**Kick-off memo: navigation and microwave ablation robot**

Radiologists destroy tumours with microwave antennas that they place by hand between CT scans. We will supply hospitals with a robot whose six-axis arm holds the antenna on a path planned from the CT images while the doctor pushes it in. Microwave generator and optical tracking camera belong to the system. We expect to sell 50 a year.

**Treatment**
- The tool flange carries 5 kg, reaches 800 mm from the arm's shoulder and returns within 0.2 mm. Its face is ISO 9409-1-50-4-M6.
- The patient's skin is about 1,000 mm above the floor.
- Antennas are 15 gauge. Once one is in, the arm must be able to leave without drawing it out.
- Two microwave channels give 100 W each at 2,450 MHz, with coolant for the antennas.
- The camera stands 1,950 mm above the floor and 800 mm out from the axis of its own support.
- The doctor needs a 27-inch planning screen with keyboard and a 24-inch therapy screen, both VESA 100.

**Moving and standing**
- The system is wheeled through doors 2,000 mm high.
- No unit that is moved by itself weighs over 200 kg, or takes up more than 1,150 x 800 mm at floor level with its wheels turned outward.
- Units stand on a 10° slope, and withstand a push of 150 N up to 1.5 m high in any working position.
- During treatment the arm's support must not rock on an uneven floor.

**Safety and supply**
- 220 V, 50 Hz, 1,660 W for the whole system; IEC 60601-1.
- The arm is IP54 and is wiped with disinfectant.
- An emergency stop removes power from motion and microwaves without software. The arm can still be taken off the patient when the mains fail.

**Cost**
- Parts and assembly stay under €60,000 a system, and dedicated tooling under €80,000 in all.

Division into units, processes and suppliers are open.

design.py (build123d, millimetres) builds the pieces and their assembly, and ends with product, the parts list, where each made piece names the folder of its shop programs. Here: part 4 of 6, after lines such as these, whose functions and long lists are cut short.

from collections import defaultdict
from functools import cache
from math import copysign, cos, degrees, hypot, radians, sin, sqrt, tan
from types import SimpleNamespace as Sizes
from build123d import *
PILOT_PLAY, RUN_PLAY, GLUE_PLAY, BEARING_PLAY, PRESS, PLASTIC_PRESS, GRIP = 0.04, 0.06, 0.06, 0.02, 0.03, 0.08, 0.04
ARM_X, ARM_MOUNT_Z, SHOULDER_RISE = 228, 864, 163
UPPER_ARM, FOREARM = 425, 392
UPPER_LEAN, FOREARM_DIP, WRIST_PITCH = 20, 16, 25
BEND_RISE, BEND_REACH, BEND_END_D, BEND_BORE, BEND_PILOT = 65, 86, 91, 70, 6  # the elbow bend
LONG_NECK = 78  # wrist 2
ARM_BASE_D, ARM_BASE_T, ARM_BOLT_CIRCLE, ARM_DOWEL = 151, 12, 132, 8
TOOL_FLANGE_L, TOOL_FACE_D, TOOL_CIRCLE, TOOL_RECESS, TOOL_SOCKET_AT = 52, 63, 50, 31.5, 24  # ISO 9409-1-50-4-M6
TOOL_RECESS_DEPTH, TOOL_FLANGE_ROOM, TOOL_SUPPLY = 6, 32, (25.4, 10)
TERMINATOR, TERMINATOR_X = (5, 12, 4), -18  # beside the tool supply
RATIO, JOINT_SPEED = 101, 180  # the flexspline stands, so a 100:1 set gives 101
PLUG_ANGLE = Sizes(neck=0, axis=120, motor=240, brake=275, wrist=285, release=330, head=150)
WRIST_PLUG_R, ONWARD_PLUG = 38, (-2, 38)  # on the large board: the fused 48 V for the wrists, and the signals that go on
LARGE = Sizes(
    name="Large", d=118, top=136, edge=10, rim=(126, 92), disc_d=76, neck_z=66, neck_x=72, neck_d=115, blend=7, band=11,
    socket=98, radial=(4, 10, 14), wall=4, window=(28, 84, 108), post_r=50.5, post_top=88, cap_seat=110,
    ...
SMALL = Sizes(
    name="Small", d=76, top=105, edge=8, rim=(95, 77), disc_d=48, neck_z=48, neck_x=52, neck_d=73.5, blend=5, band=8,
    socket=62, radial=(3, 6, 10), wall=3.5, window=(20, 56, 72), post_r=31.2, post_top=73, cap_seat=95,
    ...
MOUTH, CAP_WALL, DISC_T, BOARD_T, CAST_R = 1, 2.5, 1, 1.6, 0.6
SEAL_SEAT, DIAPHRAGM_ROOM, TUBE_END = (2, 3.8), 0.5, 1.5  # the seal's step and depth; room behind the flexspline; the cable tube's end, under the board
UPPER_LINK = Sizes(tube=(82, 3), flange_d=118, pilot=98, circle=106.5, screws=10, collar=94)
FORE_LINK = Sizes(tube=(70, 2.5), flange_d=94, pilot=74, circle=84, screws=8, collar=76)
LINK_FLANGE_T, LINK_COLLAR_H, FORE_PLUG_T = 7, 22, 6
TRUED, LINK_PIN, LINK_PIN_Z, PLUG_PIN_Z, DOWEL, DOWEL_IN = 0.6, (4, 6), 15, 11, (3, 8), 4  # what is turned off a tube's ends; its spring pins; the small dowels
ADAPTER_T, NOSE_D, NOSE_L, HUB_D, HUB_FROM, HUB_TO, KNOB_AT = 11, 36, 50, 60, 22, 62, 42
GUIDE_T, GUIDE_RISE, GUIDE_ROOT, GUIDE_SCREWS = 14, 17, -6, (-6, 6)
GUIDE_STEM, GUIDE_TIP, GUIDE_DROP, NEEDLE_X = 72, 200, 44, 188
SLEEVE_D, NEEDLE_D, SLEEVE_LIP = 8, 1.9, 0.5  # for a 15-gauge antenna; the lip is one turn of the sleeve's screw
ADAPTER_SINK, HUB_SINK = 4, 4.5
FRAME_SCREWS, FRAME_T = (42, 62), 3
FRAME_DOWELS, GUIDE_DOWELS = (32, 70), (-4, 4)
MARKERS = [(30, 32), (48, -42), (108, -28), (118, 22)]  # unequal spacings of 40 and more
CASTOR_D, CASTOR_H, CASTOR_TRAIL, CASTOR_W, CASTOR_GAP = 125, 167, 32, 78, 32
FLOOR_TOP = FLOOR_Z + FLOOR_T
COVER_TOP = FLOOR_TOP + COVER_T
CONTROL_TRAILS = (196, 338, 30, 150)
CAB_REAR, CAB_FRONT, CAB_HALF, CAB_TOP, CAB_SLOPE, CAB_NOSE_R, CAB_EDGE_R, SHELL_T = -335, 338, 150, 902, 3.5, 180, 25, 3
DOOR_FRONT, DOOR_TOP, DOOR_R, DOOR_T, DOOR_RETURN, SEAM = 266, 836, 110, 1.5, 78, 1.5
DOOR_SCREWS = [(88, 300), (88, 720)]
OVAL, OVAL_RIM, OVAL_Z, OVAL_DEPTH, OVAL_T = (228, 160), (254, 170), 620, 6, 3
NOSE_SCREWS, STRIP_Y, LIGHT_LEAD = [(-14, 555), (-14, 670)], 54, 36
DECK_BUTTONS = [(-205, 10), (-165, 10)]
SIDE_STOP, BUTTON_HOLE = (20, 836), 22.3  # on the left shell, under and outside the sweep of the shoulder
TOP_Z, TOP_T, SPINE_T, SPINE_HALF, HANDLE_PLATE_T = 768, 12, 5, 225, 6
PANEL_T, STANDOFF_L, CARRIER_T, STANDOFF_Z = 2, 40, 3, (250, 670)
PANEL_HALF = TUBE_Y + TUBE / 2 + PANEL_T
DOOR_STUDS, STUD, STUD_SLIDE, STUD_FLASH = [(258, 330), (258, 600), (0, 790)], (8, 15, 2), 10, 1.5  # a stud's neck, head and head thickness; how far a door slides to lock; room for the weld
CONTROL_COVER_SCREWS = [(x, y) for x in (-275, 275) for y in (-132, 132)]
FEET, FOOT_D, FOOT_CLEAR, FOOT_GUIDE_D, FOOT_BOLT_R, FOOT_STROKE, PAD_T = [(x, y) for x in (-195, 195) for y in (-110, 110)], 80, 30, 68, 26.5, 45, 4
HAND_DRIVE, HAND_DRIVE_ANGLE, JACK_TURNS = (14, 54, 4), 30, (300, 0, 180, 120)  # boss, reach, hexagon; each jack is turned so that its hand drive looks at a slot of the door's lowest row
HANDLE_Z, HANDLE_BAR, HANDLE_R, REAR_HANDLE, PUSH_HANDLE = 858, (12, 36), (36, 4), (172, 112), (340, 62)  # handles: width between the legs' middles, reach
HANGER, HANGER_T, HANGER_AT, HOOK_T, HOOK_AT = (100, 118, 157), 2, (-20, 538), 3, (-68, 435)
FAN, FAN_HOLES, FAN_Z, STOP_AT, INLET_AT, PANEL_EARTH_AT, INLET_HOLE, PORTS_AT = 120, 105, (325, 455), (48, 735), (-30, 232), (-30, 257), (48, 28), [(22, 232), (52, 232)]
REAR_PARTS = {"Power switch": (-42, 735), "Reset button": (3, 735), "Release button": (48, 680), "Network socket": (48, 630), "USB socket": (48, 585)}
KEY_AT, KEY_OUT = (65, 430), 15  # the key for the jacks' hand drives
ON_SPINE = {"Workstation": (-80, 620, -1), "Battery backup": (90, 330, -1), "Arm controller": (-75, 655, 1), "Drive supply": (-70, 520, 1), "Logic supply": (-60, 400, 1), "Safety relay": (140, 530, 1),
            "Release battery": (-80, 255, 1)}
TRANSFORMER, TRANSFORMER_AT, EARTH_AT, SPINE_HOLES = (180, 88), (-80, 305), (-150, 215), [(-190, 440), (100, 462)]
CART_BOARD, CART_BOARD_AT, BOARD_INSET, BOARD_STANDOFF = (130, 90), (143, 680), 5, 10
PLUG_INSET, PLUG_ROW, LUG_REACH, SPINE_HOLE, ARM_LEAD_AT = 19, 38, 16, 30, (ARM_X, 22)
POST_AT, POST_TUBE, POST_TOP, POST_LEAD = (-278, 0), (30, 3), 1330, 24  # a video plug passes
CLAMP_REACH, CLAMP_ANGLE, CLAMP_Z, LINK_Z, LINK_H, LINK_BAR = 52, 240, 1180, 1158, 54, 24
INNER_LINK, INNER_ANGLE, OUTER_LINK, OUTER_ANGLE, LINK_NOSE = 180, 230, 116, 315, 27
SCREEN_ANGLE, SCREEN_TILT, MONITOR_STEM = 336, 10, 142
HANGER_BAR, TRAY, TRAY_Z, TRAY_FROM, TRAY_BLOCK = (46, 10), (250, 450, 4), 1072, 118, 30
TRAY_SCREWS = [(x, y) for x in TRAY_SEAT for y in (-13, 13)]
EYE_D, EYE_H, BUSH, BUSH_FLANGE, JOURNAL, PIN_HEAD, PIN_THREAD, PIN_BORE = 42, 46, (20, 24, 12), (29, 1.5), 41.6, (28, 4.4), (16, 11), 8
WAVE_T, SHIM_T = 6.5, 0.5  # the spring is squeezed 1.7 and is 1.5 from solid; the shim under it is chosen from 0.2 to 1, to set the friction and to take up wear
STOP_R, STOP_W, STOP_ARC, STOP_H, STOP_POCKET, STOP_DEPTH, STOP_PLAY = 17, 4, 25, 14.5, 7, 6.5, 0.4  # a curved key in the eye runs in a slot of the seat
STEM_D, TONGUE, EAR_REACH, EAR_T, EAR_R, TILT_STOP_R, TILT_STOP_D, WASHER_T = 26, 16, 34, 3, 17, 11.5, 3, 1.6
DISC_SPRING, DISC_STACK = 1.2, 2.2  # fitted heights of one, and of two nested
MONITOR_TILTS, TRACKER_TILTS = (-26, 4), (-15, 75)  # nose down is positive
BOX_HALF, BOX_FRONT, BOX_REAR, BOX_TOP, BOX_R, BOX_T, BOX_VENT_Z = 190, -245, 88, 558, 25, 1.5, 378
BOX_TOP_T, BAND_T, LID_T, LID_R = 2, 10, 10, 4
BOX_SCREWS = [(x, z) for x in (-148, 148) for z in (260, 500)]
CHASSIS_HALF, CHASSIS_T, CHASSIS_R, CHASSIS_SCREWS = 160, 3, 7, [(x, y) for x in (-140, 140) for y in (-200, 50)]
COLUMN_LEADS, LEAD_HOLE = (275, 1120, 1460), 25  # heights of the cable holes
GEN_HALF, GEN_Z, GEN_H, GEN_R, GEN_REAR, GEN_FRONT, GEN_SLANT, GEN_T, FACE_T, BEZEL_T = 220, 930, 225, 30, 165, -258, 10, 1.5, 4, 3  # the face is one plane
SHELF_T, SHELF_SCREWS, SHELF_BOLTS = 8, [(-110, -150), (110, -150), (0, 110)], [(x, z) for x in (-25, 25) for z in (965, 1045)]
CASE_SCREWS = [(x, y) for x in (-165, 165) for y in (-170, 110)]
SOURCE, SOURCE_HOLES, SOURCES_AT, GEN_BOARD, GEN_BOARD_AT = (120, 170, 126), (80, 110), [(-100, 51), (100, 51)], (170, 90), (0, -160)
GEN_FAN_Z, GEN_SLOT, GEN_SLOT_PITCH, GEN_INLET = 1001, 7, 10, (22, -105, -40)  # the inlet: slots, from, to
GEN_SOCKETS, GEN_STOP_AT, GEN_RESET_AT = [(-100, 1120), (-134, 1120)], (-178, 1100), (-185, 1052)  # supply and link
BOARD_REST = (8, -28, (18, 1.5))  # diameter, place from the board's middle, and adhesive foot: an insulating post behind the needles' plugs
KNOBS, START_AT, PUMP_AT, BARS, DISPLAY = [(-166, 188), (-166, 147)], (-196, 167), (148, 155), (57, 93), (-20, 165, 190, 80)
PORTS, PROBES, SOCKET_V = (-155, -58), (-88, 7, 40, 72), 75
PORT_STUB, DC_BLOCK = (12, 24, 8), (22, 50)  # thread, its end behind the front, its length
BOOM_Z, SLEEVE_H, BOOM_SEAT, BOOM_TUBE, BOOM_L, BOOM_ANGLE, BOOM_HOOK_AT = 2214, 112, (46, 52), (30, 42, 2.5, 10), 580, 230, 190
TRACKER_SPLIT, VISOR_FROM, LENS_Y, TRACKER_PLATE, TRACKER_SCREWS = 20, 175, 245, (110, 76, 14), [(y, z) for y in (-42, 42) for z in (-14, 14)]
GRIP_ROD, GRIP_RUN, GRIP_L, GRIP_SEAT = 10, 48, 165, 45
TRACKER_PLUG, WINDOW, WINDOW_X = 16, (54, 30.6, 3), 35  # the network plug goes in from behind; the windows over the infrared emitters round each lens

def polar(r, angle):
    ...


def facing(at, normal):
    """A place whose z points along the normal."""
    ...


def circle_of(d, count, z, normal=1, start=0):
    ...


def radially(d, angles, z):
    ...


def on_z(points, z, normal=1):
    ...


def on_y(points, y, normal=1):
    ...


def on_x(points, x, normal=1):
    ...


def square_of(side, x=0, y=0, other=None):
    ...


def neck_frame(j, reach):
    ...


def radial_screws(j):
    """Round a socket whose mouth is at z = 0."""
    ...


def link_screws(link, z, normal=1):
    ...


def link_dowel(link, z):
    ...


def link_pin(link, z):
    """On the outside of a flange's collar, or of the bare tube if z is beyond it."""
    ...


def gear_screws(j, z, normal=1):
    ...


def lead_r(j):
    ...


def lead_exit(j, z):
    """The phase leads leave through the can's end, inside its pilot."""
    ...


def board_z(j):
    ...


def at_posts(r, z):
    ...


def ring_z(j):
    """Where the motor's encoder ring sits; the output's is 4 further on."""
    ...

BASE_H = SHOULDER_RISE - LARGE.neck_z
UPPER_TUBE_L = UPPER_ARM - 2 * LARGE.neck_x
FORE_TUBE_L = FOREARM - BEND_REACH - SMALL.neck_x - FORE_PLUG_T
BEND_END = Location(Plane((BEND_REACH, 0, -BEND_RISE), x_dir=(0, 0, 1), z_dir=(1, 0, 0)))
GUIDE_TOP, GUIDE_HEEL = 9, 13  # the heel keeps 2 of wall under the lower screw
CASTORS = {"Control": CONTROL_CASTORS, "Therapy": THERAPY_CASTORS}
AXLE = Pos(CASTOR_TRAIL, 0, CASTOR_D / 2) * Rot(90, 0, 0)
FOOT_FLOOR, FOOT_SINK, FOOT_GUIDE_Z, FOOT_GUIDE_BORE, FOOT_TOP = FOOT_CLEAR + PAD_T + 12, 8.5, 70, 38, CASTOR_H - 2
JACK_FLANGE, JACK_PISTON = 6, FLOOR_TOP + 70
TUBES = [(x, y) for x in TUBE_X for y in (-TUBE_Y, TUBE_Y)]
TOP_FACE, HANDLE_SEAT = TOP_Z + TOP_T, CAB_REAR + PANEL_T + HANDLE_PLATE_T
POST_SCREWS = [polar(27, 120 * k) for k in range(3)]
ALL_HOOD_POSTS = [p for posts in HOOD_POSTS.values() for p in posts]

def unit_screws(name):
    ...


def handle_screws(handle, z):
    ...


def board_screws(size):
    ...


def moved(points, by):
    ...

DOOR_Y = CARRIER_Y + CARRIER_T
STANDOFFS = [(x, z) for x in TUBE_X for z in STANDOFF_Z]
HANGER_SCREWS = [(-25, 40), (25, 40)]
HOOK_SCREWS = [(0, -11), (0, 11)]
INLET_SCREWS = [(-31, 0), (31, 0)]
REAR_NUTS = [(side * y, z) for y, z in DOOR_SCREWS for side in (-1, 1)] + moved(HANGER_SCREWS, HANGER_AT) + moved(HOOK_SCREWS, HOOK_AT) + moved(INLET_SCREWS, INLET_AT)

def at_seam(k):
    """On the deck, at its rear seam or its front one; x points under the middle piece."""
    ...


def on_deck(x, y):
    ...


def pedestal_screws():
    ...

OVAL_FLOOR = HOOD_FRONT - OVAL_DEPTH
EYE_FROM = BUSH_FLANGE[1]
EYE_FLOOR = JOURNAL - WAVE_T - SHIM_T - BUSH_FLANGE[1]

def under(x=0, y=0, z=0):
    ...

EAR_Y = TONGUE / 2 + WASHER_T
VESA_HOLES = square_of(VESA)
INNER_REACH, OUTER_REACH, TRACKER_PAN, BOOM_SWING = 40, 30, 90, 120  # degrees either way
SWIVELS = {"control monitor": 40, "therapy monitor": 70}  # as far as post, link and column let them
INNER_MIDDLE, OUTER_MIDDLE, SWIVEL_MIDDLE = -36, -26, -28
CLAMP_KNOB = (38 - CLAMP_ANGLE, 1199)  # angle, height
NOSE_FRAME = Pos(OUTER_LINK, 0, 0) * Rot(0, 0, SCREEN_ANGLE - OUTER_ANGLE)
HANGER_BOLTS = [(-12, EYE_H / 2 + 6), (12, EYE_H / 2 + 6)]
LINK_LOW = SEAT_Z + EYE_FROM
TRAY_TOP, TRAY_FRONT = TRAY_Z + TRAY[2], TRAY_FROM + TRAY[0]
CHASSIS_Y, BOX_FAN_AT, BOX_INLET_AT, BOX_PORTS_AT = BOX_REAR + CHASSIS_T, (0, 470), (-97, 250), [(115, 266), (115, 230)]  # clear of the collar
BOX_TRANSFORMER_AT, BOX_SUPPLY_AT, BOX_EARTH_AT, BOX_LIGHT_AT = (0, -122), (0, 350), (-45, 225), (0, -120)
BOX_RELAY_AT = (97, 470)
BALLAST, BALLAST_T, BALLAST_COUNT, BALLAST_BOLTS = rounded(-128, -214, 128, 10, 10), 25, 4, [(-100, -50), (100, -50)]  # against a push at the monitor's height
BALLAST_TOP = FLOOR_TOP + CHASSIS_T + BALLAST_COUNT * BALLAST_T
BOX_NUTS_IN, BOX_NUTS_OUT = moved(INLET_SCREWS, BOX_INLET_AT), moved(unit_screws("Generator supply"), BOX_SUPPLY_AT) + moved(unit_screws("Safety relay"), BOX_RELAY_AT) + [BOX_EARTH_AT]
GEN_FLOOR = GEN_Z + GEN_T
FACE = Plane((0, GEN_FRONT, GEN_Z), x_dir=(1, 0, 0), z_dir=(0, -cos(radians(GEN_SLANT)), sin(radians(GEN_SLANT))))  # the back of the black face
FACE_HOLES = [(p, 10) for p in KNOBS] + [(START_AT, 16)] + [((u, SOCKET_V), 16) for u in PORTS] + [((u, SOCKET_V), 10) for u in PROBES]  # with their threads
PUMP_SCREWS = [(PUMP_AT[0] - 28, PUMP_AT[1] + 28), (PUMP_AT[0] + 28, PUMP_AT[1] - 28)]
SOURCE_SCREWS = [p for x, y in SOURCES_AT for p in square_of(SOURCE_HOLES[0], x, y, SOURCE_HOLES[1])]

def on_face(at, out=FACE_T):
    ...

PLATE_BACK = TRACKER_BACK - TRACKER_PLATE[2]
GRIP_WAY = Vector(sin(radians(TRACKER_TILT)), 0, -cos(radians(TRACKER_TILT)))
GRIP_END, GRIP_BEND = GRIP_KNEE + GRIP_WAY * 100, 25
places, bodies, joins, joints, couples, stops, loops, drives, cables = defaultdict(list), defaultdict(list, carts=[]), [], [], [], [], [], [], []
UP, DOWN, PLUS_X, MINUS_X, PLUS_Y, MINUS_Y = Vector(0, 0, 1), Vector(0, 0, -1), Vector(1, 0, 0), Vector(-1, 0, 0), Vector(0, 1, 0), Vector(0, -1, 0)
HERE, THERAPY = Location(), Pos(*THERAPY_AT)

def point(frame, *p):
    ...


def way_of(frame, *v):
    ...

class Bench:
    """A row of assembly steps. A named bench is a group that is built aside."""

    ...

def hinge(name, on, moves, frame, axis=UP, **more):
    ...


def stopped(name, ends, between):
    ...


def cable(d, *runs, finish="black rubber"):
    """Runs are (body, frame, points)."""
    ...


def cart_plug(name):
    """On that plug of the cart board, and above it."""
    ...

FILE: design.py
# ---------------------------------------------------------------- the arm
def build_joint(name, j, housing, frame, socket, link, other):
    """One joint on the bench. The housing belongs to link, and the output to the other one, in whose socket it sits."""
    size, rotor = j.name, f"{name} rotor"
    bore_d, _, width = j.bearing
    shaft = Bench(f"{name} shaft", rotor, frame)
    journal = shaft.put(f"{size} motor shaft")
    magnets = shaft.put(f"{size} rotor", Pos(0, 0, j.stack_from), UP, j.top, glue=journal)
    shaft.put(f"{size} tube seal", Pos(0, 0, j.wave[0]), DOWN, 15, press=journal)
    outers = []
    for z, way in ((j.front_bearing, DOWN), (j.rear_bearing, UP)):
        inner, outer = shaft.step([shaft.place(f"{size} bearing inner ring", Pos(0, 0, z)), shaft.place(f"{size} bearing outer ring", Pos(0, 0, z), link)], way)
        joins.append([inner, journal, "press"])
        outers.append(outer)
    motor = Bench(f"{name} motor", link, frame)
    can = motor.put(f"{size} motor can")
    motor.each(f"{size} lead grommet", [lead_exit(j, j.rear_bearing)], 20, press=can)
    stator = motor.put(f"{size} stator", HERE, DOWN, glue=can)
    motor.put(f"{size} wave spring", Pos(0, 0, j.rear_bearing + width), DOWN, 50)
    motor.take(shaft, DOWN, 70)
    disc = motor.put(f"{size} adapter disc", HERE, DOWN)
    joins.extend([[outers[0], disc, "press"], [outers[1], can, "glue"]])  # the retaining compound sets while the wave spring preloads the pair
    motor.put(f"{size} wave spacer", HERE, DOWN, body=rotor)
    turned = frame.inverse() * socket
    flex, rigid, wave = motor.step([motor.place(f"{size} flexspline"), motor.place(f"{size} rigid ring", turned, other), motor.place(f"{size} wave generator", Pos(0, 0, j.wave[0]), rotor)], DOWN)
    _, friction = motor.step([motor.place(f"{size} brake", Pos(0, 0, j.can_end)), motor.place(f"{size} brake disc", Pos(0, 0, j.can_end), rotor)])
    joins.extend([[wave, journal, "press"], [friction, journal, "press"]])
    motor.each(f"Standoff M3x{j.standoff[1]}", at_posts(j.standoff[0], j.can_end + j.brake[2]))
    motor.put(f"{size} motor encoder ring", Pos(0, 0, ring_z(j)), body=rotor, glue=journal)
    output = Bench(f"{name} output", other, socket)
    flange = output.put(f"{size} output flange")
    tube = output.put(f"{size} cable tube", glue=flange)
    board = Bench(f"{name} board", link, frame)
    driver = board.put(f"{size} driver board", Pos(0, 0, board_z(j)))
    board.put(f"{size} encoder read head", Rot(0, 0, PLUG_ANGLE.head), DOWN, solder=driver)
    joint = Bench(name, link, frame)
    case = joint.put(housing)
    joint.take(motor, DOWN, j.top)
    joint.each(f"Cap screw M{j.gear_screws[0]}x{j.gear_screws[3]}", gear_screws(j, j.gear[0], -1), 70)  # tightened crosswise while the motor turns slowly, so that the mesh centres itself
    joint.take(output, DOWN, j.top)
    d, count, circle, length = j.out_screws
    joint.each(f"Cap screw M{d}x{length}", [turned * at for at in circle_of(circle, count, 0, -1)], body=other)
    joint.put(f"{size} lip seal", Pos(0, 0, MOUTH + SEAL_SEAT[1] - 3.5), DOWN, press=case)
    rear = Pos(0, 0, ring_z(j) + 3 - j.tube_bearing[2])
    inner, outer = joint.step([joint.place(f"{size} tube bearing inner ring", rear, other), joint.place(f"{size} tube bearing outer ring", rear, rotor)])
    joins.extend([[outer, journal, "glue"], [inner, tube, "glue"]])  # retaining compound, which doesn't strain so thin a bearing
    joint.put(f"{size} output encoder ring", body=other, glue=tube)
    joint.take(board)
    joint.each("Cap screw M3x6", at_posts(j.standoff[0], board_z(j) + BOARD_T))
    hinge(rotor, link, rotor, frame)
    driven = next(joint for joint in joints if joint["name"] == name)
    sense = round(way_of(frame).dot(Vector(driven["axis"]))) * (1 if driven["moves"] == other else -1)
    couples.append({"follows": rotor, "drive": name, "ratio": sense * RATIO, "between": [wave, rigid if driven["moves"] == other else flex], "unit": True})
    drives.append({"joint": name, "by": [stator, magnets], "rated": j.rated, "peak": j.peak, "speed": JOINT_SPEED, "brake": True})
    return joint, case


def capped(bench, j, frame, body):
    """A joint is closed once its leads are plugged in."""
    lid = Bench(f"{j.name.lower()} cap {len(places[f'{j.name} cap']) + 1}", body, frame)
    cap = lid.put(f"{j.name} cap")
    lid.put(f"{j.name} cap seal", HERE, DOWN, glue=cap)
    bench.take(lid, way_of(frame), 60)
    bench.each("Cap screw M3x30", [frame * at for at in at_posts(j.post_r, j.cap_seat)], 70, body)
    bench.put(f"{j.name} cap disc", frame * Pos(0, 0, j.top - 0.8), way_of(frame), body=body, glue=cap)


def banded(bench, piece, frame, width, body, on):
    copy = bench.place(piece, frame * Pos(0, 0, -width), body)
    bench.steps.append({"put": [copy], "in_place": "opened"})
    joins.append([copy, on, "press"])  # the band is 2.5% smaller than its seat, and is drawn stretched


def socketed(bench, j, frame, body, on):
    """The ring of screws that holds a spigot in its socket, and the black band over them."""
    d, _, length = j.radial
    bench.each(f"Sunk screw M{d}x{length}", [frame * at for at in radial_screws(j)], 20, body)
    banded(bench, f"{j.name} band", frame, j.band, body, on)


def axis_lead(j, aside=0):
    """From the board's plug through the cable tube to the output. The large board's plugs lie flat."""
    z = board_z(j) + BOARD_T
    start = [(j.plug_r - 6, z + 3), (14, z + 3.5), (4, z + 1)] if j is LARGE else [(j.plug_r, z + 1), (j.plug_r / 2, z + 3 * j.lead)]
    return [tuple(point(Rot(0, 0, PLUG_ANGLE.axis), r, aside, h)) for r, h in [*start, (0, z - (7 if j is LARGE else 2)), (0, j.seat), (0, 4)]]


def neck_lead(j, reach, aside=0):
    """From the board's plug past its edge and through the window into the neck."""
    z, gap = board_z(j) + BOARD_T, (j.board_d + j.d) / 4 - j.wall / 2
    start = [(j.plug_r + 8, z + 3), (gap - 4, z + 2.5), (gap + 1.5, z - 5)] if j is LARGE else [(j.plug_r, z + 1), ((j.plug_r + gap) / 2, z + 2.3 * j.lead), (gap, z - 2)]
    way = [*start, (j.d / 2 - j.wall / 2, sum(j.window[1:]) / 2 - 2), (j.d / 2 + 4, j.neck_z + 0.085 * j.d)] + [(reach - 12, j.neck_z)] * (reach > j.neck_x)
    return [(r, aside, h) for r, h in way]


def fit_arm(cart, base):
    upper, fore = Vector(-sin(radians(UPPER_LEAN)), 0, cos(radians(UPPER_LEAN))), Vector(cos(radians(FOREARM_DIP)), 0, -sin(radians(FOREARM_DIP)))
    rise = Vector(sin(radians(WRIST_PITCH)), 0, cos(radians(WRIST_PITCH)))
    neck, small_neck = neck_frame(LARGE, LARGE.neck_x), neck_frame(SMALL, SMALL.neck_x)
    frame = lambda origin, x, z: Location(Plane(origin, x_dir=x, z_dir=z))
    behind = lambda socket, j, reach, axis: frame(point(socket, 0, 0, reach) - axis * j.neck_z, -way_of(socket), axis)  # a housing whose neck faces that socket
    s1 = Pos(ARM_X, 0, ARM_MOUNT_Z + BASE_H)
    f1 = frame(s1.position, MINUS_Y, UP)
    s2 = f1 * neck
    f2 = frame(s2.position, upper, MINUS_Y)
    f3 = frame(s2.position + upper * UPPER_ARM, -upper, MINUS_Y)
    s3 = frame(f3.position, fore, MINUS_Y)
    f4 = behind(s3 * BEND_END, SMALL, FOREARM - BEND_REACH, PLUS_Y)
    f5 = behind(frame(f4.position, rise, MINUS_Y), SMALL, LONG_NECK, -rise)
    s4 = f5 * neck_frame(SMALL, LONG_NECK)
    f6 = behind(frame(f5.position, PLUS_Y, rise), SMALL, SMALL.neck_x, rise.cross(PLUS_Y))
    s5, s6 = f6 * small_neck, frame(f6.position, rise, way_of(f6))
    folded = 90 + UPPER_LEAN + FOREARM_DIP
    for name, on, moves, at, axis, span in (("base", "carts", "shoulder", f1, UP, [-360, 360]), ("shoulder", "shoulder", "upper arm", f2, DOWN, [-360, 360]), ("elbow", "upper arm", "forearm", f3, DOWN, [-160 - folded, 160 - folded]),
                                            ("wrist 1", "forearm", "wrist 1", f4, UP, [-360, 360]), ("wrist 2", "wrist 1", "wrist 2", f5, DOWN, [-360, 360]), ("wrist 3", "wrist 2", "tool", f6, DOWN, [-360, 360])):
        hinge(name, on, moves, at, axis, range=span)
    j1, h1 = build_joint("base", LARGE, "Large housing", f1, s1, "shoulder", "carts")
    j2, h2 = build_joint("shoulder", LARGE, "Large housing", f2, s2, "upper arm", "shoulder")
    j3, h3 = build_joint("elbow", LARGE, "Large housing", f3, s3, "upper arm", "forearm")
    j4, h4 = build_joint("wrist 1", SMALL, "Small housing", f4, s4, "forearm", "wrist 1")
    j5, h5 = build_joint("wrist 2", SMALL, "Long small housing", f5, s5, "wrist 1", "wrist 2")
    j6, h6 = build_joint("wrist 3", SMALL, "Small housing", f6, s6, "wrist 2", "tool")
    arm = Bench("arm")
    arm.steps += j1.steps
    arm.take(j2, MINUS_Y)
    socketed(arm, LARGE, s2, "shoulder", h1)
    link, sunk = Bench("upper arm link", "upper arm"), Pos(0, 0, -LINK_PIN[1])
    tube = link.put("Upper arm tube", f2 * neck)
    for end in (f2 * neck, f3 * neck):
        flange = link.put("Upper arm flange", end, -way_of(end), glue=tube)
        link.each("Spring pin", [end * link_pin(UPPER_LINK, LINK_PIN_Z) * sunk], 20, press=flange)
    dowel = lambda bench, end, size, body, case: bench.put("Dowel 3x8", bench.frame.inverse() * end * link_dowel(size, -DOWEL_IN), way_of(bench.frame.inverse() * end), 15, body, press=case)
    dowel(arm, f2 * neck, UPPER_LINK, "upper arm", h2)
    arm.take(link, upper)
    dowel(j3, f3 * neck, UPPER_LINK, "upper arm", h3)
    arm.take(j3, upper)
    for end, case in ((f2 * neck, h2), (f3 * neck, h3)):
        arm.each("Cap screw M4x16", [end * at for at in link_screws(UPPER_LINK, LINK_FLANGE_T)], 25, "upper arm", singly=True)
        banded(arm, "Large band", end, LARGE.band, "upper arm", case)
    bend = arm.put("Elbow bend", s3, PLUS_Y, body="forearm")
    socketed(arm, LARGE, s3, "forearm", bend)
    link = Bench("forearm link", "forearm")
    tube = link.put("Forearm tube", s3 * BEND_END)
    flange = link.put("Forearm flange", s3 * BEND_END, -fore, glue=tube)
    link.put("Forearm plug", f4 * small_neck, fore, glue=tube)
    for z, outer in ((LINK_PIN_Z, flange), (FORE_TUBE_L - PLUG_PIN_Z, tube)):
        link.each("Spring pin", [s3 * BEND_END * link_pin(FORE_LINK, z) * sunk], 20, press=outer)
    dowel(arm, s3 * BEND_END, FORE_LINK, "forearm", bend)
    arm.take(link, fore)
    arm.each("Cap screw M4x16", [s3 * BEND_END * at for at in link_screws(FORE_LINK, LINK_FLANGE_T)], 25, "forearm", singly=True)
    banded(arm, "Forearm band", s3 * BEND_END, LARGE.band, "forearm", bend)
    for joint, socket, body, case in ((j4, f4 * small_neck, "forearm", h4), (j5, s4, "wrist 1", h5), (j6, s5, "wrist 2", h6)):
        arm.take(joint, -way_of(socket), 20)
        socketed(arm, SMALL, socket, body, case)
    end = Bench("tool flange", "tool", s6)
    flange = end.put("Tool flange")
    end.put("Tool supply", Pos(0, 0, -TOOL_FLANGE_ROOM), glue=flange)
    end.put("Bus terminator", Pos(TERMINATOR_X, 0, -TOOL_FLANGE_ROOM), glue=flange)
    arm.take(end, -way_of(s6))
    socketed(arm, SMALL, s6, "tool", flange)
    arm.each("Tool socket", [s6 * at for at in radially(SMALL.d, [0], -TOOL_SOCKET_AT)], body="tool")
    cart.take(arm)
    socketed(cart, LARGE, s1, "carts", base)
    motors = ((LARGE, "shoulder", f1), (LARGE, "upper arm", f2), (LARGE, "upper arm", f3), (SMALL, "forearm", f4), (SMALL, "wrist 1", f5), (SMALL, "wrist 2", f6))
    for j, body, at in motors:
        capped(cart, j, at, body)
    tool = s6 * under(0, 0, -TOOL_FLANGE_L)
    fit_guide(cart, tool, flange)

    out = lambda j, body, at, aside=0, reach=None: (body, at, neck_lead(j, reach or j.neck_x, aside))
    through = lambda j, body, at, aside=0: (body, at, axis_lead(j, aside))
    back = lambda run: (*run[:2], run[2][::-1])
    feed = [(ARM_X, 0, 900), (ARM_X, 14, 830), (*ARM_LEAD_AT, TOP_Z - 4), (205, 48, 748), (150, 75, 742), (85, 80, 720), (50, 80, 705)]
    for k, colour in ((-1, "red"), (0, "grey"), (1, "black")):  # the cores lie loose, so that a joint's turns wind them about each other
        aside, finish = k * (LARGE.lead + 0.1), f"{colour} rubber"
        cable(LARGE.lead, through(LARGE, "shoulder", f1, aside), ("carts", HERE, [(x, y + aside, z) for x, y, z in feed]), finish=finish)
        cable(LARGE.lead, out(LARGE, "shoulder", f1, aside), back(through(LARGE, "upper arm", f2, aside)), finish=finish)
        cable(LARGE.lead, out(LARGE, "upper arm", f2, aside), ("upper arm", f2 * neck, [(0, -aside, 20), (0, -aside, UPPER_TUBE_L - 20)]), back(out(LARGE, "upper arm", f3, -aside)), finish=finish)
    z = board_z(LARGE) + BOARD_T
    fused = [(*polar(r, PLUG_ANGLE.wrist), h) for r, h in ((WRIST_PLUG_R, z + 1), (28, z + 14), (10, z + 12), (0, z - 2), (0, LARGE.seat), (0, 4))]
    cable(SMALL.lead, ("upper arm", f3, fused), ("forearm", s3, [(5, 0, -30), (40, 0, -60), (BEND_REACH + 20, 0, -BEND_RISE), (FOREARM - SMALL.neck_x - 15, 0, -BEND_RISE)]), back(out(SMALL, "forearm", f4)))
    cable(LARGE.lead, ("upper arm", f3, [(*ONWARD_PLUG, z + 1), (ONWARD_PLUG[0], 28, z + 15), (0, 10, z + 13), (0, 0, z - 2)]), finish="grey rubber")  # release core and CAN join that lead
    cable(SMALL.lead, through(SMALL, "forearm", f4), back(out(SMALL, "wrist 1", f5, 0, LONG_NECK)))
    cable(SMALL.lead, through(SMALL, "wrist 1", f5), back(out(SMALL, "wrist 2", f6)))
    cable(SMALL.lead, through(SMALL, "wrist 2", f6), ("tool", s6, [(-1, 0, -10), (-6, 0, TOOL_SUPPLY[1] - TOOL_FLANGE_ROOM)]))
    cable(2, ("tool", s6, [(TOOL_SUPPLY[0] / 2, 0, -TOOL_SOCKET_AT), (27, 0, -TOOL_SOCKET_AT)]))
    for aside, colour in ((-2.1, "white"), (2.1, "grey")):  # the CAN pair
        way = [(-2, aside, -11), (TERMINATOR_X + 2, aside, -17), (TERMINATOR_X, aside, TERMINATOR[2] - TOOL_FLANGE_ROOM)]
        cable(1, through(SMALL, "wrist 2", f6, aside), ("tool", s6, way), finish=f"{colour} rubber")
    gap = (LARGE.can_d + LARGE.d) / 4 - LARGE.wall / 2
    winding = [(LARGE.brake[0] / 2, LARGE.can_end + 8), (gap - 1, LARGE.can_end + 16), (gap - 1, z - 2), (gap - 9, z + 9), (14, z + 8), (4.5, z - 4), (4.5, LARGE.seat), (4.5, 4)]
    to_button = [(x - 4, y, h) for x, y, h in feed[:4]] + [(150, 84, 752), (-205, 74, 755), (-262, 50, 700), (CAB_REAR + PANEL_T + 22, *REAR_PARTS["Release button"])]
    for aside, colour in ((-0.6, "blue"), (0.6, "white")):
        cable(1.2, ("shoulder", f1 * Rot(0, 0, PLUG_ANGLE.release), [(r, aside, h) for r, h in winding]), ("carts", HERE, [(x, y + aside, h) for x, y, h in to_button]), finish=f"{colour} rubber")
    for j, body, at in motors:
        z, gap = board_z(j) + BOARD_T, (j.can_d + j.d) / 4 - j.wall / 2
        over = [((j.plug_r + gap) / 2, z + 7), (j.plug_r, z + 1)]
        plug = [(gap, z - 7), (gap + 1, z - 2), (gap - 4, z + 3), (j.plug_r + 8, z + 3)] if j is LARGE else [(gap - 1, z - 6), (gap, z), *over]
        for k in (-1, 0, 1):
            u, v = polar(0.6 * j.phase, 120 * k)
            way = [(lead_r(j) + u, v, h) for h in (j.stator_end + 3, j.can_end + 3)] + [(r, k * (j.phase + 0.05), h) for r, h in plug]
            cable(j.phase, (body, at * Rot(0, 0, PLUG_ANGLE.motor), way), finish="orange rubber")
        cable(1.5, (body, at, [(*polar(r, PLUG_ANGLE.brake), h) for r, h in [(j.brake[0] / 2, j.can_end + 8), (gap - 1, j.can_end + 16), (gap - 1, z - 2), *over]]), finish="blue rubber")
    return tool


def guide_frame(tool):
    return tool * Location(Plane((GUIDE_ROOT, 0, HUB_TO), x_dir=(sin(radians(GUIDE_RISE)), 0, cos(radians(GUIDE_RISE))), z_dir=(cos(radians(GUIDE_RISE)), 0, -sin(radians(GUIDE_RISE)))))


def fit_guide(cart, tool, flange):
    out, stem = way_of(tool), guide_frame(tool)
    cart.put("Dowel 6x14", tool * Pos(TOOL_CIRCLE / 2, 0, -6.5), out, body="tool", press=flange)
    cart.put("Tool adapter", tool, out, body="tool")
    cart.each("Cap screw M6x16", [tool * at for at in circle_of(TOOL_CIRCLE, 4, ADAPTER_T - ADAPTER_SINK, 1, 45)], 60, "tool")
    guide = Bench("needle guide", "tool")
    hub = guide.put("Guide hub", tool)
    guide.each("Dowel 3x8", [tool * at for at in on_z([(GUIDE_ROOT, y) for y in GUIDE_DOWELS], HUB_TO - DOWEL_IN)], 15, press=hub)
    finger = guide.put("Guide arm", stem, out)
    guide.each("Cap screw M4x16", [tool * at for at in on_z([(GUIDE_ROOT + x, 0) for x in GUIDE_SCREWS], NOSE_L + HUB_SINK, -1)], 60)
    guide.each("Dowel 3x8", [stem * at for at in on_z([(x, 0) for x in FRAME_DOWELS], GUIDE_TOP + FRAME_T - DOWEL[1])], 15, press=finger)
    guide.put("Marker frame", stem * Pos(0, 0, GUIDE_TOP), way_of(stem))
    guide.each("Cap screw M3x8", [stem * at for at in on_z([(x, 0) for x in FRAME_SCREWS], GUIDE_TOP + FRAME_T)])
    guide.each("Marker ball", [stem * at for at in on_z(MARKERS, GUIDE_TOP + FRAME_T)])
    guide.each("Guide sleeve", [stem * Pos(NEEDLE_X, 0, 6 - GUIDE_DROP)])
    guide.each("Sleeve screw", [stem * at for at in on_x([(0, -GUIDE_DROP)], NEEDLE_X + (SLEEVE_D - RUN_PLAY) / 2 + 10)])
    cart.take(guide, out)
    cart.each("Hand screw", [tool * radially(d + 32, [angle], KNOB_AT)[0] for d, angle in ((NOSE_D - 4, 0), (NOSE_D - RUN_PLAY, 90))], 25, "tool")


# ---------------------------------------------------------------- pivots
def bushed(bench, face, stop, on):
    """Fits the bushes and the stop key to the eye at that face; gives the first bush and the key."""
    out, pivot = way_of(face), face * under(0, 0, EYE_FROM)
    bush = bench.put("Pivot bush", pivot, out, 20, press=on)
    bench.put("Pivot bush", pivot * under(0, 0, EYE_FLOOR + BUSH_FLANGE[1]), -out, 90, press=on)
    return bush, bench.put("Stop key", face * Rot(0, 0, -stop) * Pos(0, 0, -STOP_POCKET), out, 20, glue=on)


def pinned(bench, name, face, parts, seat_copy, seat_body, on, moves, middle, reach, depth=SLEEVE_H):
    """Closes a pivot with its shim, wave spring and pin, and lists its joint."""
    pivot = face * under(0, 0, EYE_FROM)
    bench.each("Pivot shim", [pivot * Pos(0, 0, JOURNAL - WAVE_T - SHIM_T)], depth - 20, seat_body)
    bench.each("Pivot wave spring", [pivot * Pos(0, 0, JOURNAL - WAVE_T)], depth - 20, seat_body)
    bench.each("Pivot pin", [pivot], depth + 36, seat_body)
    span = [middle - reach, middle + reach]
    hinge(name, on, moves, Pos((bench.frame * pivot).position), range=span, holds_by=[parts[0], seat_copy])
    stopped(name, span, [parts[1], seat_copy])


def tilted(bench, name, axis, stem, stem_body, body, ear, tilts, tilt, toward_seat, spring=("Disc spring stack", DISC_STACK)):
    """Closes a tilt joint: disc springs squeeze both ears and their washers onto the stem's tongue. A monitor's two hold 7 N m, and the tracker's one 3.5."""
    sides = [axis * at for at in on_y([(0, 0)], TONGUE / 2) + on_y([(0, 0)], -TONGUE / 2, -1)]
    washers = [bench.put("Friction washer", at, -toward_seat, 30, body) for at in sides]
    pin, = bench.each("Tilt stop pin", [Pos(toward_seat * TILT_STOP_R) * axis * on_y([(0, 0)], -12)[0]], 30, stem_body, glue=stem)
    bench.each("Cap screw M8x40", [axis * on_y([(0, 0)], -EAR_Y - EAR_T, -1)[0]], 50, body)
    for piece, out in ((spring[0], 0), ("Lock nut M8", spring[1])):
        bench.each(piece, [axis * on_y([(0, 0)], EAR_Y + EAR_T + out)[0]], 20, body)
    span = [end - tilt for end in tilts]
    hinge(name, stem_body, body, bench.frame * axis, PLUS_Y, range=span, holds_by=[washers[0], stem])
    stopped(name, span, [pin, ear])


def fit_monitor(cart, name, face, parts, on, middle):
    """A monitor on its stem, over the eye at that face."""
    stem = cart.put(f"{name.capitalize()} stem", face * Pos(0, 0, EYE_FROM), body=f"{name} stem")
    pinned(cart, f"{name} swivel", face, parts, stem, f"{name} stem", on, f"{name} stem", middle, SWIVELS[name], EYE_H)
    axis = face * Pos(0, 0, EYE_FROM + MONITOR_STEM) * Rot(0, -SCREEN_TILT, 0)
    screen, piece = Bench(name, name, cart.frame * axis), name.capitalize()
    screen.step([screen.place(piece, Pos(EAR_REACH, 0, 0)), screen.place(f"{piece} glass", Pos(EAR_REACH, 0, 0))])
    ear, _ = (screen.put("Monitor ear", at, MINUS_X) for at in (HERE, under()))
    screen.each("Button screw M4x10", on_x(VESA_HOLES, EAR_REACH - EAR_T, -1))
    cart.take(screen, way_of(face, 1, 0, 0), 60)
    tilted(cart, f"{name} tilt", axis, stem, f"{name} stem", name, ear, MONITOR_TILTS, -SCREEN_TILT, DOWN)
    return axis

def fit_monitor_arm(cart, post):
    clamp_at = Pos(*POST_AT) * Rot(0, 0, CLAMP_ANGLE)
    inner_at = Pos(point(clamp_at, CLAMP_REACH, 0, LINK_Z)) * Rot(0, 0, INNER_ANGLE)
    outer_at = Pos(point(inner_at, INNER_LINK, 0, LINK_LOW - LINK_Z)) * Rot(0, 0, OUTER_ANGLE)
    faces = clamp_at * under(CLAMP_REACH, 0, LINK_LOW), outer_at * under(), outer_at * NOSE_FRAME * Pos(0, 0, EYE_H)
    links = Bench("monitor arm")
    clamp = links.put("Post clamp", clamp_at)
    parts = bushed(links, faces[0], 0, clamp)
    inner = links.put("Inner monitor link", inner_at, DOWN, body="inner link")
    pinned(links, "monitor arm 1", faces[0], parts, inner, "inner link", "carts", "inner link", INNER_MIDDLE, INNER_REACH)
    outer = Bench("outer monitor link", "outer link")
    link = outer.put("Outer monitor link", outer_at)
    parts, swivel = bushed(outer, faces[1], 0, link), bushed(outer, faces[2], -SWIVEL_MIDDLE, link)
    links.take(outer)
    pinned(links, "monitor arm 2", faces[1], parts, inner, "inner link", "inner link", "outer link", OUTER_MIDDLE, OUTER_REACH)
    cart.take(links, UP, 180)
    cart.each("Hand screw", [clamp_at * radially(POST_TUBE[0] + 32, CLAMP_KNOB[:1], CLAMP_KNOB[1])[0]], 25)
    cart.each("Set screw M6x8", [clamp_at * radially(POST_TUBE[0] + 16, CLAMP_KNOB[:1], LINK_LOW + EYE_H - 16)[0]], 20)
    cart.put("Post grommet", Pos(*POST_AT, POST_TOP), press=post)
    desk = outer_at * NOSE_FRAME * Pos(0, 0, -LINK_LOW)
    tray = Bench("tray", "outer link", desk)
    tray.put("Tray hanger")
    tray.put("Tray support")
    plate = tray.put("Tray")
    tray.each("Sunk screw M4x40", on_z(TRAY_SCREWS, TRAY_TOP), 60)
    tray.put("Wrist rest", Pos(TRAY_FRONT - 26, 0, TRAY_TOP), glue=plate)
    cart.take(tray, way_of(desk, 1, 0, 0))
    cart.each("Button screw M6x20", [desk * at for at in on_x(moved(HANGER_BOLTS, (0, LINK_LOW)), LINK_NOSE + HANGER_BAR[1])], body="outer link")
    axis = fit_monitor(cart, "control monitor", faces[2], swivel, "outer link", SWIVEL_MIDDLE)
    cart.put("Keyboard", desk * Pos(TRAY_FRONT - 116, -60, TRAY_TOP), body="outer link", rests=plate)
    cart.put("Mouse", desk * Pos(TRAY_FRONT - 112, 165, TRAY_TOP), body="outer link", rests=plate)
    for x, feed in ((-2.7, [(-210, -30, 700), (-250, -22, 712)]), (2.7, [*cart_plug("monitor"), (40, 42, 748), (-200, 30, 748), (-252, 14, 735)])):
        rise = [(POST_AT[0] + x, 0, z) for z in (TOP_Z - 8, TOP_Z + 30, POST_TOP - 30, POST_TOP + 8)]
        loop = [(POST_AT[0] + 1.3 * x - 14 - 5 * k, -75 + y, POST_TOP + 20 + z) for k in range(9) for y, z in [polar(42, 90 + 45 * k)]]  # a loose turn, which the arm's joints draw out
        over = [(POST_AT[0] + x - 6, -25, POST_TOP + 48), *loop, (POST_AT[0] + 1.3 * x - 52, -140, POST_TOP + 42)]
        cable(5, ("carts", HERE, feed + rise + over), ("control monitor", axis, [(5, 85 + 3 * x, -70), (EAR_REACH, 85 + 3 * x, -60)]))


# ---------------------------------------------------------------- both carts
def fit_castors(cart, name, trails):
    for k, (at, trail) in enumerate(zip(CASTORS[name], trails), 1):
        turned, castor = Pos(*at) * Rot(0, 0, trail), f"{name.lower()} castor {k}"
        cart.step([cart.place("Castor stem", turned), cart.place("Castor fork", turned, castor), cart.place("Castor wheels", turned * AXLE, f"{castor} wheels")], DOWN, 30)
        hinge(castor, "carts", castor, cart.frame * turned * Pos(0, 0, 140))
        hinge(f"{castor} wheels", castor, f"{castor} wheels", cart.frame * turned * AXLE)


def over_hand_drive(bench, name, at):
    """What sits low on the right of the spine is lifted over the jacks' hand drives."""
    bench.steps.append({"put": [bench.place(name, at)], "path": [[0, -3, 0], [0, 0, 55], [0, -170, 0]]})


def fit_unit(bench, name, at, screw="Cap screw M4x8"):
    if name == "Battery backup":
        over_hand_drive(bench, name, at)
    else:
        bench.each(name, [at], 170)
    bench.each(screw, [at * p for p in on_z(unit_screws(name), 2)], 20)


def fit_board(bench, name, size, at):
    bench.each("Standoff M3x10", [at * p for p in on_z(board_screws(size), 0)])
    bench.each(name, [at * Pos(0, 0, BOARD_STANDOFF)])
    bench.each("Cap screw M3x6", [at * p for p in on_z(board_screws(size), BOARD_STANDOFF + BOARD_T)])


def fit_panel_part(bench, name, at, hole, panel):
    bench.each(name, [at], 50)
    bench.each(f"Ring nut M{hole}", [at * under(0, 0, -panel)], 28)


def wall_frame(origin, normal):
    """On an upright wall: z looks out of it, and y is up."""
    return Location(Plane(origin, x_dir=UP.cross(Vector(normal)), z_dir=normal))


def fit_fan(bench, outside, t):
    bench.each("Fan", [outside * under(0, 0, -t)])
    bench.each("Button screw M4x10", [outside * p for p in on_z([(-x, y) for x, y in square_of(FAN_HOLES)[::3]], 0)])


def fit_inlet(bench, at):
    bench.each("Mains inlet", [at], 60)
    bench.each("Button screw M4x8", [at * p for p in on_z(INLET_SCREWS, 3)])


def fit_earth(bench, at):
    for name, z in (("Earth lock washer", 0), ("Earth lug", 0.5), ("Earth screw", 1.3)):
        bench.each(name, [at * Pos(0, 0, z)], 200)


def earthed(bench, screw, spots):
    """Screws whose serrated washers bite through the paint, and earth the cover."""
    bench.each("Earth lock washer", spots, 20)
    bench.each(screw, [at * Pos(0, 0, 0.5) for at in spots], 20)


def fit_pedal(bench, at):
    hanger, = bench.each("Pedal hanger", [at])
    bench.each("Button screw M4x6", [at * p for p in on_z(HANGER_SCREWS, HANGER_T)], 20)
    bench.put("Foot switch", at, UP, 60, rests=hanger)


# ---------------------------------------------------------------- the control cart
def build_frame():
    frame = Bench("frame")
    floor = frame.put("Frame floor")
    tubes = [frame.put("Frame tube", Pos(x, y) * Rot(0, 0, 180 * (y < 0)), weld=floor) for x, y in TUBES]
    spine = frame.put("Spine", weld=floor)
    top = frame.put("Top plate", weld=[*tubes, spine])
    column = frame.put("Arm column", Pos(ARM_X, 0), weld=top)
    plate = frame.put("Arm plate", Pos(ARM_X, 0), weld=column)
    frame.put("Handle plate", weld=top)
    return frame, plate


def fit_feet(cart):
    for k, (at, turn) in enumerate(zip(FEET, JACK_TURNS), 1):
        here, foot = Pos(*at) * Rot(0, 0, turn), f"foot {k}"
        cart.put("Foot guide", here, DOWN)
        case, rod = cart.step([cart.place("Foot jack", here), cart.place("Foot jack rod", here, foot)], UP, 170)
        for bolt in circle_of(2 * FOOT_BOLT_R, 3, FLOOR_TOP + JACK_FLANGE, 1, 90):
            off = (here * bolt).position.X - at[0]
            aside = [[copysign(5 if off * at[0] > 0 else 38, off), 0, 0]] * (abs(off) > 1)
            path = [[0, 0, 60], *aside, [0, copysign(120, at[1]), 0]]  # round the jack and its hand drive, from the open side
            cart.steps.append({"put": [cart.place("Cap screw M6x45", here * bolt)], "path": path})
        ram = cart.put("Foot", here, DOWN, 130, foot)
        cart.each("Cap screw M8x16", [here * facing((0, 0, FOOT_CLEAR + PAD_T + FOOT_SINK), DOWN)], body=foot)
        cart.put("Foot pad", here * Pos(0, 0, FOOT_CLEAR), DOWN, body=foot, glue=ram)
        joints.append({"name": foot, "type": "slide", "on": "carts", "moves": foot, "at": [*at, CASTOR_H - 40], "axis": [0, 0, -1], "range": [0, FOOT_STROKE]})
        stopped(foot, (0, FOOT_STROKE), [rod, case])
        drives.append({"joint": foot, "by": [case, rod], "rated": 1500, "peak": 2000, "speed": 6, "brake": True})  # no brake, but a screw that locks itself


def fit_control_cart(cart):
    cart.put("Control base plate")
    fit_castors(cart, "Control", CONTROL_TRAILS)
    frame, plate = build_frame()
    frame.each("Frame grommet", on_y(SPINE_HOLES, -SPINE_T / 2 - 1), 130, press="Spine-1")
    frame.each("Frame grommet", on_z([ARM_LEAD_AT], TOP_Z + SPINE_T + 1, -1), 20, press="Top plate-1")
    cart.take(frame)
    fit_feet(cart)
    cart.put("Control base cover", travel=750)
    cart.each("Button screw M4x10", on_z(CONTROL_COVER_SCREWS, COVER_TOP))
    foot = Pos(*POST_AT, TOP_FACE)
    cart.put("Post foot", foot)
    cart.each("Cap screw M6x16", [foot * at for at in on_z(POST_SCREWS, 8)])
    post = cart.put("Monitor post", Pos(*POST_AT), travel=80)
    cart.each("Set screw M6x8", [foot * radially(POST_TUBE[0] + 16, [60], z)[0] for z in (25, 55)], 20)
    mount = Pos(ARM_X, 0, ARM_MOUNT_Z)
    cart.each("Dowel 8x20", [mount * at for at in circle_of(ARM_BOLT_CIRCLE, 2, -11, 1, 90)], press=plate)
    base = cart.put("Arm base", mount * Pos(0, 0, BASE_H))
    cart.each("Cap screw M8x25", [mount * at for at in circle_of(ARM_BOLT_CIRCLE, 4, ARM_BASE_T, 1, 45)], 120)

    rear, behind = Bench("rear panel"), lambda y, z: wall_frame((CAB_REAR, y, z), MINUS_X)
    panel = rear.put("Rear panel")
    rear.each("Clinch nut M4", on_x(REAR_NUTS, CAB_REAR + PANEL_T) + on_x([PANEL_EARTH_AT], CAB_REAR, -1), 80, press=panel)
    fit_earth(rear, wall_frame((CAB_REAR + PANEL_T, *PANEL_EARTH_AT), PLUS_X))
    for z in FAN_Z:
        fit_fan(rear, behind(0, z), PANEL_T)
    fit_inlet(rear, behind(*INLET_AT))
    fit_panel_part(rear, "Stop button", behind(*STOP_AT), 22, PANEL_T)
    for name, at in REAR_PARTS.items():
        fit_panel_part(rear, name, behind(*at), 22, PANEL_T)
    holder, = rear.each("Key holder", [behind(*KEY_AT)], glue=panel)
    for at in PORTS_AT:
        fit_panel_part(rear, "Panel socket", behind(*at), 16, PANEL_T)
    rear.each("Cable hook", [behind(*HOOK_AT)])
    rear.each("Button screw M4x8", [behind(*HOOK_AT) * at for at in on_z(HOOK_SCREWS, HOOK_T)])
    cart.take(rear, MINUS_X, 80)
    cart.each("Rear handle", [behind(0, HANDLE_Z)])
    cart.each("Cap screw M6x20", on_x(handle_screws(REAR_HANDLE, HANDLE_Z), HANDLE_SEAT))
    front = cart.put("Front panel", HERE, PLUS_X, 120)
    cart.each("Panel grommet", on_x([(LIGHT_LEAD, OVAL_Z)], CAB_FRONT - PANEL_T - 1), press=front)
    for side, name in ((-1, "Right"), (1, "Left")):
        cart.each("Standoff M4x40", on_y(STANDOFFS, side * PANEL_HALF, side))
        shell = Bench(f"{name.lower()} side")
        skin = shell.put(f"{name} shell")
        shell.put(f"{name} carrier", HERE, (0, -side, 0), 60, glue=skin)
        if side > 0:
            fit_panel_part(shell, "Stop button", on_y([SIDE_STOP], CAB_HALF)[0], 22, SHELL_T + CARRIER_T)
        cart.take(shell, (0, side, 0), 60)
        cart.each("Sunk screw M4x12", on_y(STANDOFFS, side * DOOR_Y, side))
    cart.put("Seam seal", at_seam(0), glue=cart.put("Rear deck", travel=600))
    deck = Bench("deck")
    deck.put("Deck")
    for at in DECK_BUTTONS:
        fit_panel_part(deck, "Deck button", on_deck(*at), 22, SHELL_T)
    cart.put("Seam seal", at_seam(1), glue=cart.put("Pedestal", travel=200))
    cart.each("Cap screw M3x10", pedestal_screws(), 40)
    cart.take(deck, UP, 150)
    cart.each("Hood screw", on_z(ALL_HOOD_POSTS, TOP_Z, -1), singly=True)
    nose = cart.put("Nose", HERE, PLUS_X)
    cart.steps.append({"put": [cart.place("Nose screw", at) for at in on_x(NOSE_SCREWS, CAB_FRONT - PANEL_T, -1)], "path": [[-130, 0, 0], [0, -200, 0]]})  # through the right door
    cart.each("Light strip", [wall_frame((OVAL_FLOOR, side * STRIP_Y, OVAL_Z), PLUS_X) for side in (-1, 1)], glue=nose)
    rim = cart.put("Light rim", HERE, PLUS_X, glue=nose)
    cart.put("Oval panel", HERE, PLUS_X, glue=rim)

    on_spine = lambda x, z, side: wall_frame((x, side * SPINE_T / 2, z), (0, side, 0))
    for name, at in ON_SPINE.items():
        fit_unit(cart, name, on_spine(*at), "Cap screw M4x6")
    over_hand_drive(cart, "Isolation transformer", on_spine(*TRANSFORMER_AT, -1))
    cart.each("Cap screw M8x40", [on_spine(*TRANSFORMER_AT, -1) * Pos(0, 0, 24)], 110)
    cart.each("Lock nut M8", [on_spine(*TRANSFORMER_AT, 1)], 200)
    fit_earth(cart, on_spine(*EARTH_AT, -1))
    fit_board(cart, "Cart board", CART_BOARD, on_spine(*CART_BOARD_AT, 1))
    for side, name in ((-1, "Right"), (1, "Left")):
        door = Bench(f"{name.lower()} door")
        door.each("Door stud", on_y(DOOR_STUDS, side * DOOR_Y, -side), 20, weld=door.put(f"{name} door"))
        cart.take_along(door, [[-STUD_SLIDE, 0, 0], [0, side * 90, 0]])
        earthed(cart, "Button screw M4x6", on_x([(side * y, z) for y, z in DOOR_SCREWS], CAB_REAR - DOOR_T, -1))
    fit_pedal(cart, behind(*HANGER_AT))
    cart.put("Foot key", Pos(CAB_REAR - KEY_OUT, *KEY_AT), UP, 160, rests=holder)
    tool = fit_arm(cart, base)
    fit_monitor_arm(cart, post)
    return tool


# ---------------------------------------------------------------- the therapy cart
def fit_box(cart):
    chassis, behind = Bench("box chassis", frame=THERAPY), lambda x, z: wall_frame((x, CHASSIS_Y, z), PLUS_Y)
    sheet = chassis.put("Box chassis")
    chassis.each("Clinch nut M4", on_y(BOX_NUTS_IN, CHASSIS_Y - CHASSIS_T, -1) + on_y(BOX_NUTS_OUT, CHASSIS_Y), press=sheet)
    chassis.each("Lead grommet", on_y([(0, COLUMN_LEADS[0])], CHASSIS_Y - CHASSIS_T - 1), press=sheet)
    fit_fan(chassis, behind(*BOX_FAN_AT), CHASSIS_T)
    fit_inlet(chassis, behind(*BOX_INLET_AT) * Rot(0, 0, 180))  # its mouth outward, beside the collar
    for at in BOX_PORTS_AT:
        fit_panel_part(chassis, "Box socket", behind(*at), 16, CHASSIS_T)
    fit_unit(chassis, "Generator supply", behind(*BOX_SUPPLY_AT) * under(0, 0, -CHASSIS_T))
    fit_unit(chassis, "Safety relay", behind(*BOX_RELAY_AT) * under(0, 0, -CHASSIS_T))
    fit_earth(chassis, behind(*BOX_EARTH_AT) * under(0, 0, -CHASSIS_T))
    cart.take(chassis)
    cart.each("Button screw M4x10", on_z(CHASSIS_SCREWS, FLOOR_TOP + CHASSIS_T))
    for k in range(BALLAST_COUNT):
        cart.put("Ballast", Pos(0, 0, FLOOR_TOP + CHASSIS_T + k * BALLAST_T))
    cart.each("Cap screw M8x120", on_z(BALLAST_BOLTS, BALLAST_TOP), 140)
    cart.each("Isolation transformer", on_z([BOX_TRANSFORMER_AT], BALLAST_TOP))
    cart.each("Cap screw M8x40", on_z([BOX_TRANSFORMER_AT], BALLAST_TOP + 24), 110)
    hood = Bench("box hood", frame=THERAPY)
    wrap = hood.put("Box wrap")
    hood.each("Clinch nut M4", on_y(BOX_SCREWS, BOX_REAR - BOX_T, -1), press=wrap)
    top = hood.put("Box top", weld=wrap)
    hood.each("Panel grommet", on_z([BOX_LIGHT_AT], BOX_TOP - BOX_TOP_T - 1), press=top)
    band = hood.put("Light band", glue=top)
    hood.each("Light strip", [Pos(x, y, BOX_TOP) * Rot(0, 0, turn) for x, y, turn in ((0, BOX_FRONT + 28, 90), (28 - BOX_HALF, -80, 0), (BOX_HALF - 28, -80, 0))], glue=top)
    hood.put("Box lid", glue=band)
    cart.take_along(hood, [[0, 0, 3], [0, -360, 0]])  # it comes off under the generator
    earthed(cart, "Button screw M4x8", on_y(BOX_SCREWS, CHASSIS_Y))


def build_generator():
    unit, floor = Bench("generator", frame=THERAPY), GEN_FLOOR + CHASSIS_T
    sheet = unit.put("Generator chassis")
    unit.each("Clinch nut M5", on_z(SHELF_SCREWS, floor), 250, press=sheet)
    unit.each("Clinch nut M4", on_z(CASE_SCREWS, floor), 250, press=sheet)
    behind = lambda x, z: wall_frame((x, GEN_REAR, z), PLUS_Y)
    for name, at, hole in (("Stop button", GEN_STOP_AT, 22), ("Reset button", GEN_RESET_AT, 22), ("Supply socket", GEN_SOCKETS[0], 22), ("Box socket", GEN_SOCKETS[1], 16)):
        fit_panel_part(unit, name, behind(*at), hole, CHASSIS_T)
    unit.put("Board rest", Pos(GEN_BOARD_AT[0], GEN_BOARD_AT[1] + BOARD_REST[1], floor), glue=sheet)
    fit_board(unit, "Generator board", GEN_BOARD, Pos(*GEN_BOARD_AT, floor))
    face = unit.put("Generator face", HERE, FACE.z_dir, glue=sheet)
    unit.put("Display", on_face(DISPLAY[:2], 0), -FACE.z_dir, glue=face)
    unit.put("Bezel", HERE, FACE.z_dir, glue=face)
    for name, (at, d) in zip(["Knob"] * 2 + ["Start button"] + ["Microwave port"] * 2 + ["Probe socket"] * 4, FACE_HOLES):
        fit_panel_part(unit, name, on_face(at), d, FACE_T)
    unit.each("DC block", [on_face((u, SOCKET_V)) * under(0, 0, PORT_STUB[2] - PORT_STUB[1]) for u in PORTS], 20)
    unit.each("Coolant pump", [on_face(PUMP_AT)], 100)
    unit.each("Cap screw M4x16", [on_face(at, -CHASSIS_T) * under() for at in PUMP_SCREWS])
    for at in SOURCES_AT:
        fit_fan(unit, behind(at[0], GEN_FAN_Z), CHASSIS_T)
        unit.put("Microwave source", Pos(*at, floor), UP, 230)
    unit.each("Button screw M4x10", on_z(SOURCE_SCREWS, GEN_FLOOR, -1))
    unit.put("Generator case", HERE, PLUS_Y, 600)
    unit.each("Button screw M4x8", on_z(CASE_SCREWS, GEN_Z, -1))
    return unit


def build_tracker(axis):
    head = Bench("tracker", "tracker", axis * Pos(EAR_REACH - PLATE_BACK, 0, 0))
    head.put("Camera core")
    shells = [head.put("Tracker shell", at, MINUS_X, 70) for at in (HERE, under())]
    head.put("Tracker face", HERE, PLUS_X, glue=shells)
    for at, shell in zip((HERE, under()), shells):
        visor = head.put("Tracker visor", at, PLUS_X, glue=shell)
        head.each("Tracker window", [at * on_x([(LENS_Y, 0)], WINDOW_X)[0]], 20, glue=visor)
    plate = head.put("Tracker plate", HERE, MINUS_X)
    ear, _ = (head.put("Tracker ear", Pos(PLATE_BACK - EAR_REACH, 0, 0) * at, MINUS_X) for at in (HERE, under()))
    head.each("Cap screw M4x45", on_x(TRACKER_SCREWS, PLATE_BACK - EAR_T, -1), 60)
    rod = head.put("Grip rod", HERE, DOWN, 25, glue=plate)
    head.put("Grip", facing(GRIP_END - GRIP_WAY * GRIP_SEAT, -GRIP_WAY), GRIP_WAY, 60, glue=rod)
    return head, ear
